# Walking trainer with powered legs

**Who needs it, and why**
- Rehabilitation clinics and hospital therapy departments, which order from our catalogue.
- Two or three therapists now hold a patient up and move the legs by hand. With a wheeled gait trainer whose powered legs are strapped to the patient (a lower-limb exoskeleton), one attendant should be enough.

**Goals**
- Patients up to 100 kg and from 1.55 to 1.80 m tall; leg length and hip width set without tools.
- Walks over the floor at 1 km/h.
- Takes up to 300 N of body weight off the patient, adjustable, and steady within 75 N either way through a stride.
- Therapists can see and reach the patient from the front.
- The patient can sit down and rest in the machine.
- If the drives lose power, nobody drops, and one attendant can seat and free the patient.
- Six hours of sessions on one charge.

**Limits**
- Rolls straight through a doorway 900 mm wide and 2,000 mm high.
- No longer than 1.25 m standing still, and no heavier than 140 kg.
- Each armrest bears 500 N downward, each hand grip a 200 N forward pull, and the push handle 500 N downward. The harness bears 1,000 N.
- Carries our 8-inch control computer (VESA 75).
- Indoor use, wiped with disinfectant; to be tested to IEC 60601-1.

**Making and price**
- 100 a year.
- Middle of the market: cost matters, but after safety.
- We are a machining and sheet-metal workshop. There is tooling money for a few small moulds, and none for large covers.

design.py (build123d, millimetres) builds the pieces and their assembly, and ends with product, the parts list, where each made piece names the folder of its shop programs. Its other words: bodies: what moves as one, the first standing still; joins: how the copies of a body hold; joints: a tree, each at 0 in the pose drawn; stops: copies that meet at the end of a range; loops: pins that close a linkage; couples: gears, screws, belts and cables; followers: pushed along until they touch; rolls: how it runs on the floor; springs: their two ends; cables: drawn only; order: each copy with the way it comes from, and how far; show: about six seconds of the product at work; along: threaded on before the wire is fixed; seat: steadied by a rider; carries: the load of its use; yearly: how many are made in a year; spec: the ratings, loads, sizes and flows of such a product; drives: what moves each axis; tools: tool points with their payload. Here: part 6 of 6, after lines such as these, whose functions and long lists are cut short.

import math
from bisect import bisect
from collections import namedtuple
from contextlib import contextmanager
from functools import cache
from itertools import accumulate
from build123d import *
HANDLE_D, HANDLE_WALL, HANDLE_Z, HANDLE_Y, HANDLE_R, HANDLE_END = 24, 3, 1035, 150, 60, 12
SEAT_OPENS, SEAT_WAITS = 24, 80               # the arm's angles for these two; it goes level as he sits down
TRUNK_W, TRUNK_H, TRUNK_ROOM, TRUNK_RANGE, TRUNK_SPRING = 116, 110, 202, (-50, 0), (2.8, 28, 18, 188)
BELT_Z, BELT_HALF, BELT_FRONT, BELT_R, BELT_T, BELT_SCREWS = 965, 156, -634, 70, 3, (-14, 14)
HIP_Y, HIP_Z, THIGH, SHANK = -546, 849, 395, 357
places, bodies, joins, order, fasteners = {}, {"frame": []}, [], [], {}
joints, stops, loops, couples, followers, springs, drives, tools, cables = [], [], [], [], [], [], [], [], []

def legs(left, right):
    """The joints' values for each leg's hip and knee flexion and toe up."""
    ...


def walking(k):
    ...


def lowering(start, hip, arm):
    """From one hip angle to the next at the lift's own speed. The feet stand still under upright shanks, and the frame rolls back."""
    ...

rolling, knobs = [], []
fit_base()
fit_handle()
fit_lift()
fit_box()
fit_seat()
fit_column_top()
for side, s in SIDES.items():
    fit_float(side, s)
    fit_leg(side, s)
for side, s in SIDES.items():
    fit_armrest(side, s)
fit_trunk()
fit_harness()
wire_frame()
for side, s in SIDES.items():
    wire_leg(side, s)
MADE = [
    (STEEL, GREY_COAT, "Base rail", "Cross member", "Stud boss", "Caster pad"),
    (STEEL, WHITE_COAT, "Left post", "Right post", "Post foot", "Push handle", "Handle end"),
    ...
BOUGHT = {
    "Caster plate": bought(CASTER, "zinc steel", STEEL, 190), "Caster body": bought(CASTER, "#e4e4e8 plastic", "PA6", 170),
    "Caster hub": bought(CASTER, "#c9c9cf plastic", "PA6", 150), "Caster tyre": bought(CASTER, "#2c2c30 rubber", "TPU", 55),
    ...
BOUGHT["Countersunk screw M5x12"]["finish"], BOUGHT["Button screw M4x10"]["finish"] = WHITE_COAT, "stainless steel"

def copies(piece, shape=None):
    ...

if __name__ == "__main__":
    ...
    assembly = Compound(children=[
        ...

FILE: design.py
        *copies("Cap screw M6x50"),  # Cap screw M6x50
        *copies("Cap screw M8x20"),  # Cap screw M8x20
        *copies("Cap screw M8x45"),  # Cap screw M8x45
        *copies("Cap screw M12x35"),  # Cap screw M12x35
        *copies("Button screw M3x6"),  # Button screw M3x6
        *copies("Button screw M3x10"),  # Button screw M3x10
        *copies("Button screw M3x16"),  # Button screw M3x16
        *copies("Button screw M3x20"),  # Button screw M3x20
        *copies("Button screw M4x6"),  # Button screw M4x6
        *copies("Button screw M4x10"),  # Button screw M4x10
        *copies("Button screw M4x12"),  # Button screw M4x12
        *copies("Button screw M5x8"),  # Button screw M5x8
        *copies("Button screw M5x10"),  # Button screw M5x10
        *copies("Button screw M5x12"),  # Button screw M5x12
        *copies("Button screw M6x8"),  # Button screw M6x8
        *copies("Button screw M6x12"),  # Button screw M6x12
        *copies("Button screw M6x14"),  # Button screw M6x14
        *copies("Button screw M6x16"),  # Button screw M6x16
        *copies("Button screw M6x20"),  # Button screw M6x20
        *copies("Button screw M8x35"),  # Button screw M8x35
    ])

product = {
    "name": "Lower-limb gait-training exoskeleton on a wheeled column",
    "yearly": 100,
    "pieces": {**{name: {"folder": name.lower().replace(" ", "_"), "material": material, "finish": finish} for material, finish, *names in MADE for name in names}, **BOUGHT},
    "bodies": bodies, "joins": joins, "joints": joints, "stops": stops, "loops": loops, "couples": couples, "followers": followers, "springs": springs, "drives": drives, "cables": cables, "order": order,
    "tools": tools + [{"on": "Back plate-1", "at": [0, HIP_Y, BELT_Z], "payload_kg": 100}],
    "rolls": {"along": [0, -1, 0], "wheels": rolling},
    "carries": [{"on": ["Back plate-1"], "newtons": 1000}],
    "show": [*map(walking, range(9)),
             {"move": {**legs((0, 0, 0), (20, 34, 14)), "seat latch": 8}, "seconds": 0.3},
             {"move": {**legs((0, 0, 0), (0, 0, 0)), "lift": 0, "left float": 0, "right float": 0, "trunk float": TRUNK_RANGE[0] / 2, "seat arm": SEAT_OPENS}, "seconds": 0.4},
             {"move": {"seat": 180}, "seconds": 0.6},
             lowering(0, 7, SEAT_OPENS), lowering(7, 14, 30), lowering(14, 21, 50), lowering(21, 28, SEAT_WAITS)],
    "spec": {"grams": 123000, "volts": 48, "watts": 120, "run_hours": 6, "mates": [["Screen bracket-1", "VESA 75"]],
             "loads": [{"on": "Pad clamp-1", "newtons": 500, "way": [0, 0, -1]}, {"on": "Grip tube-1", "newtons": 200, "way": [0, -1, 0]},
                       {"on": "Push handle-1", "newtons": 500, "way": [0, 0, -1], "at": [0, HANDLE_Y, HANDLE_Z]}]},
}
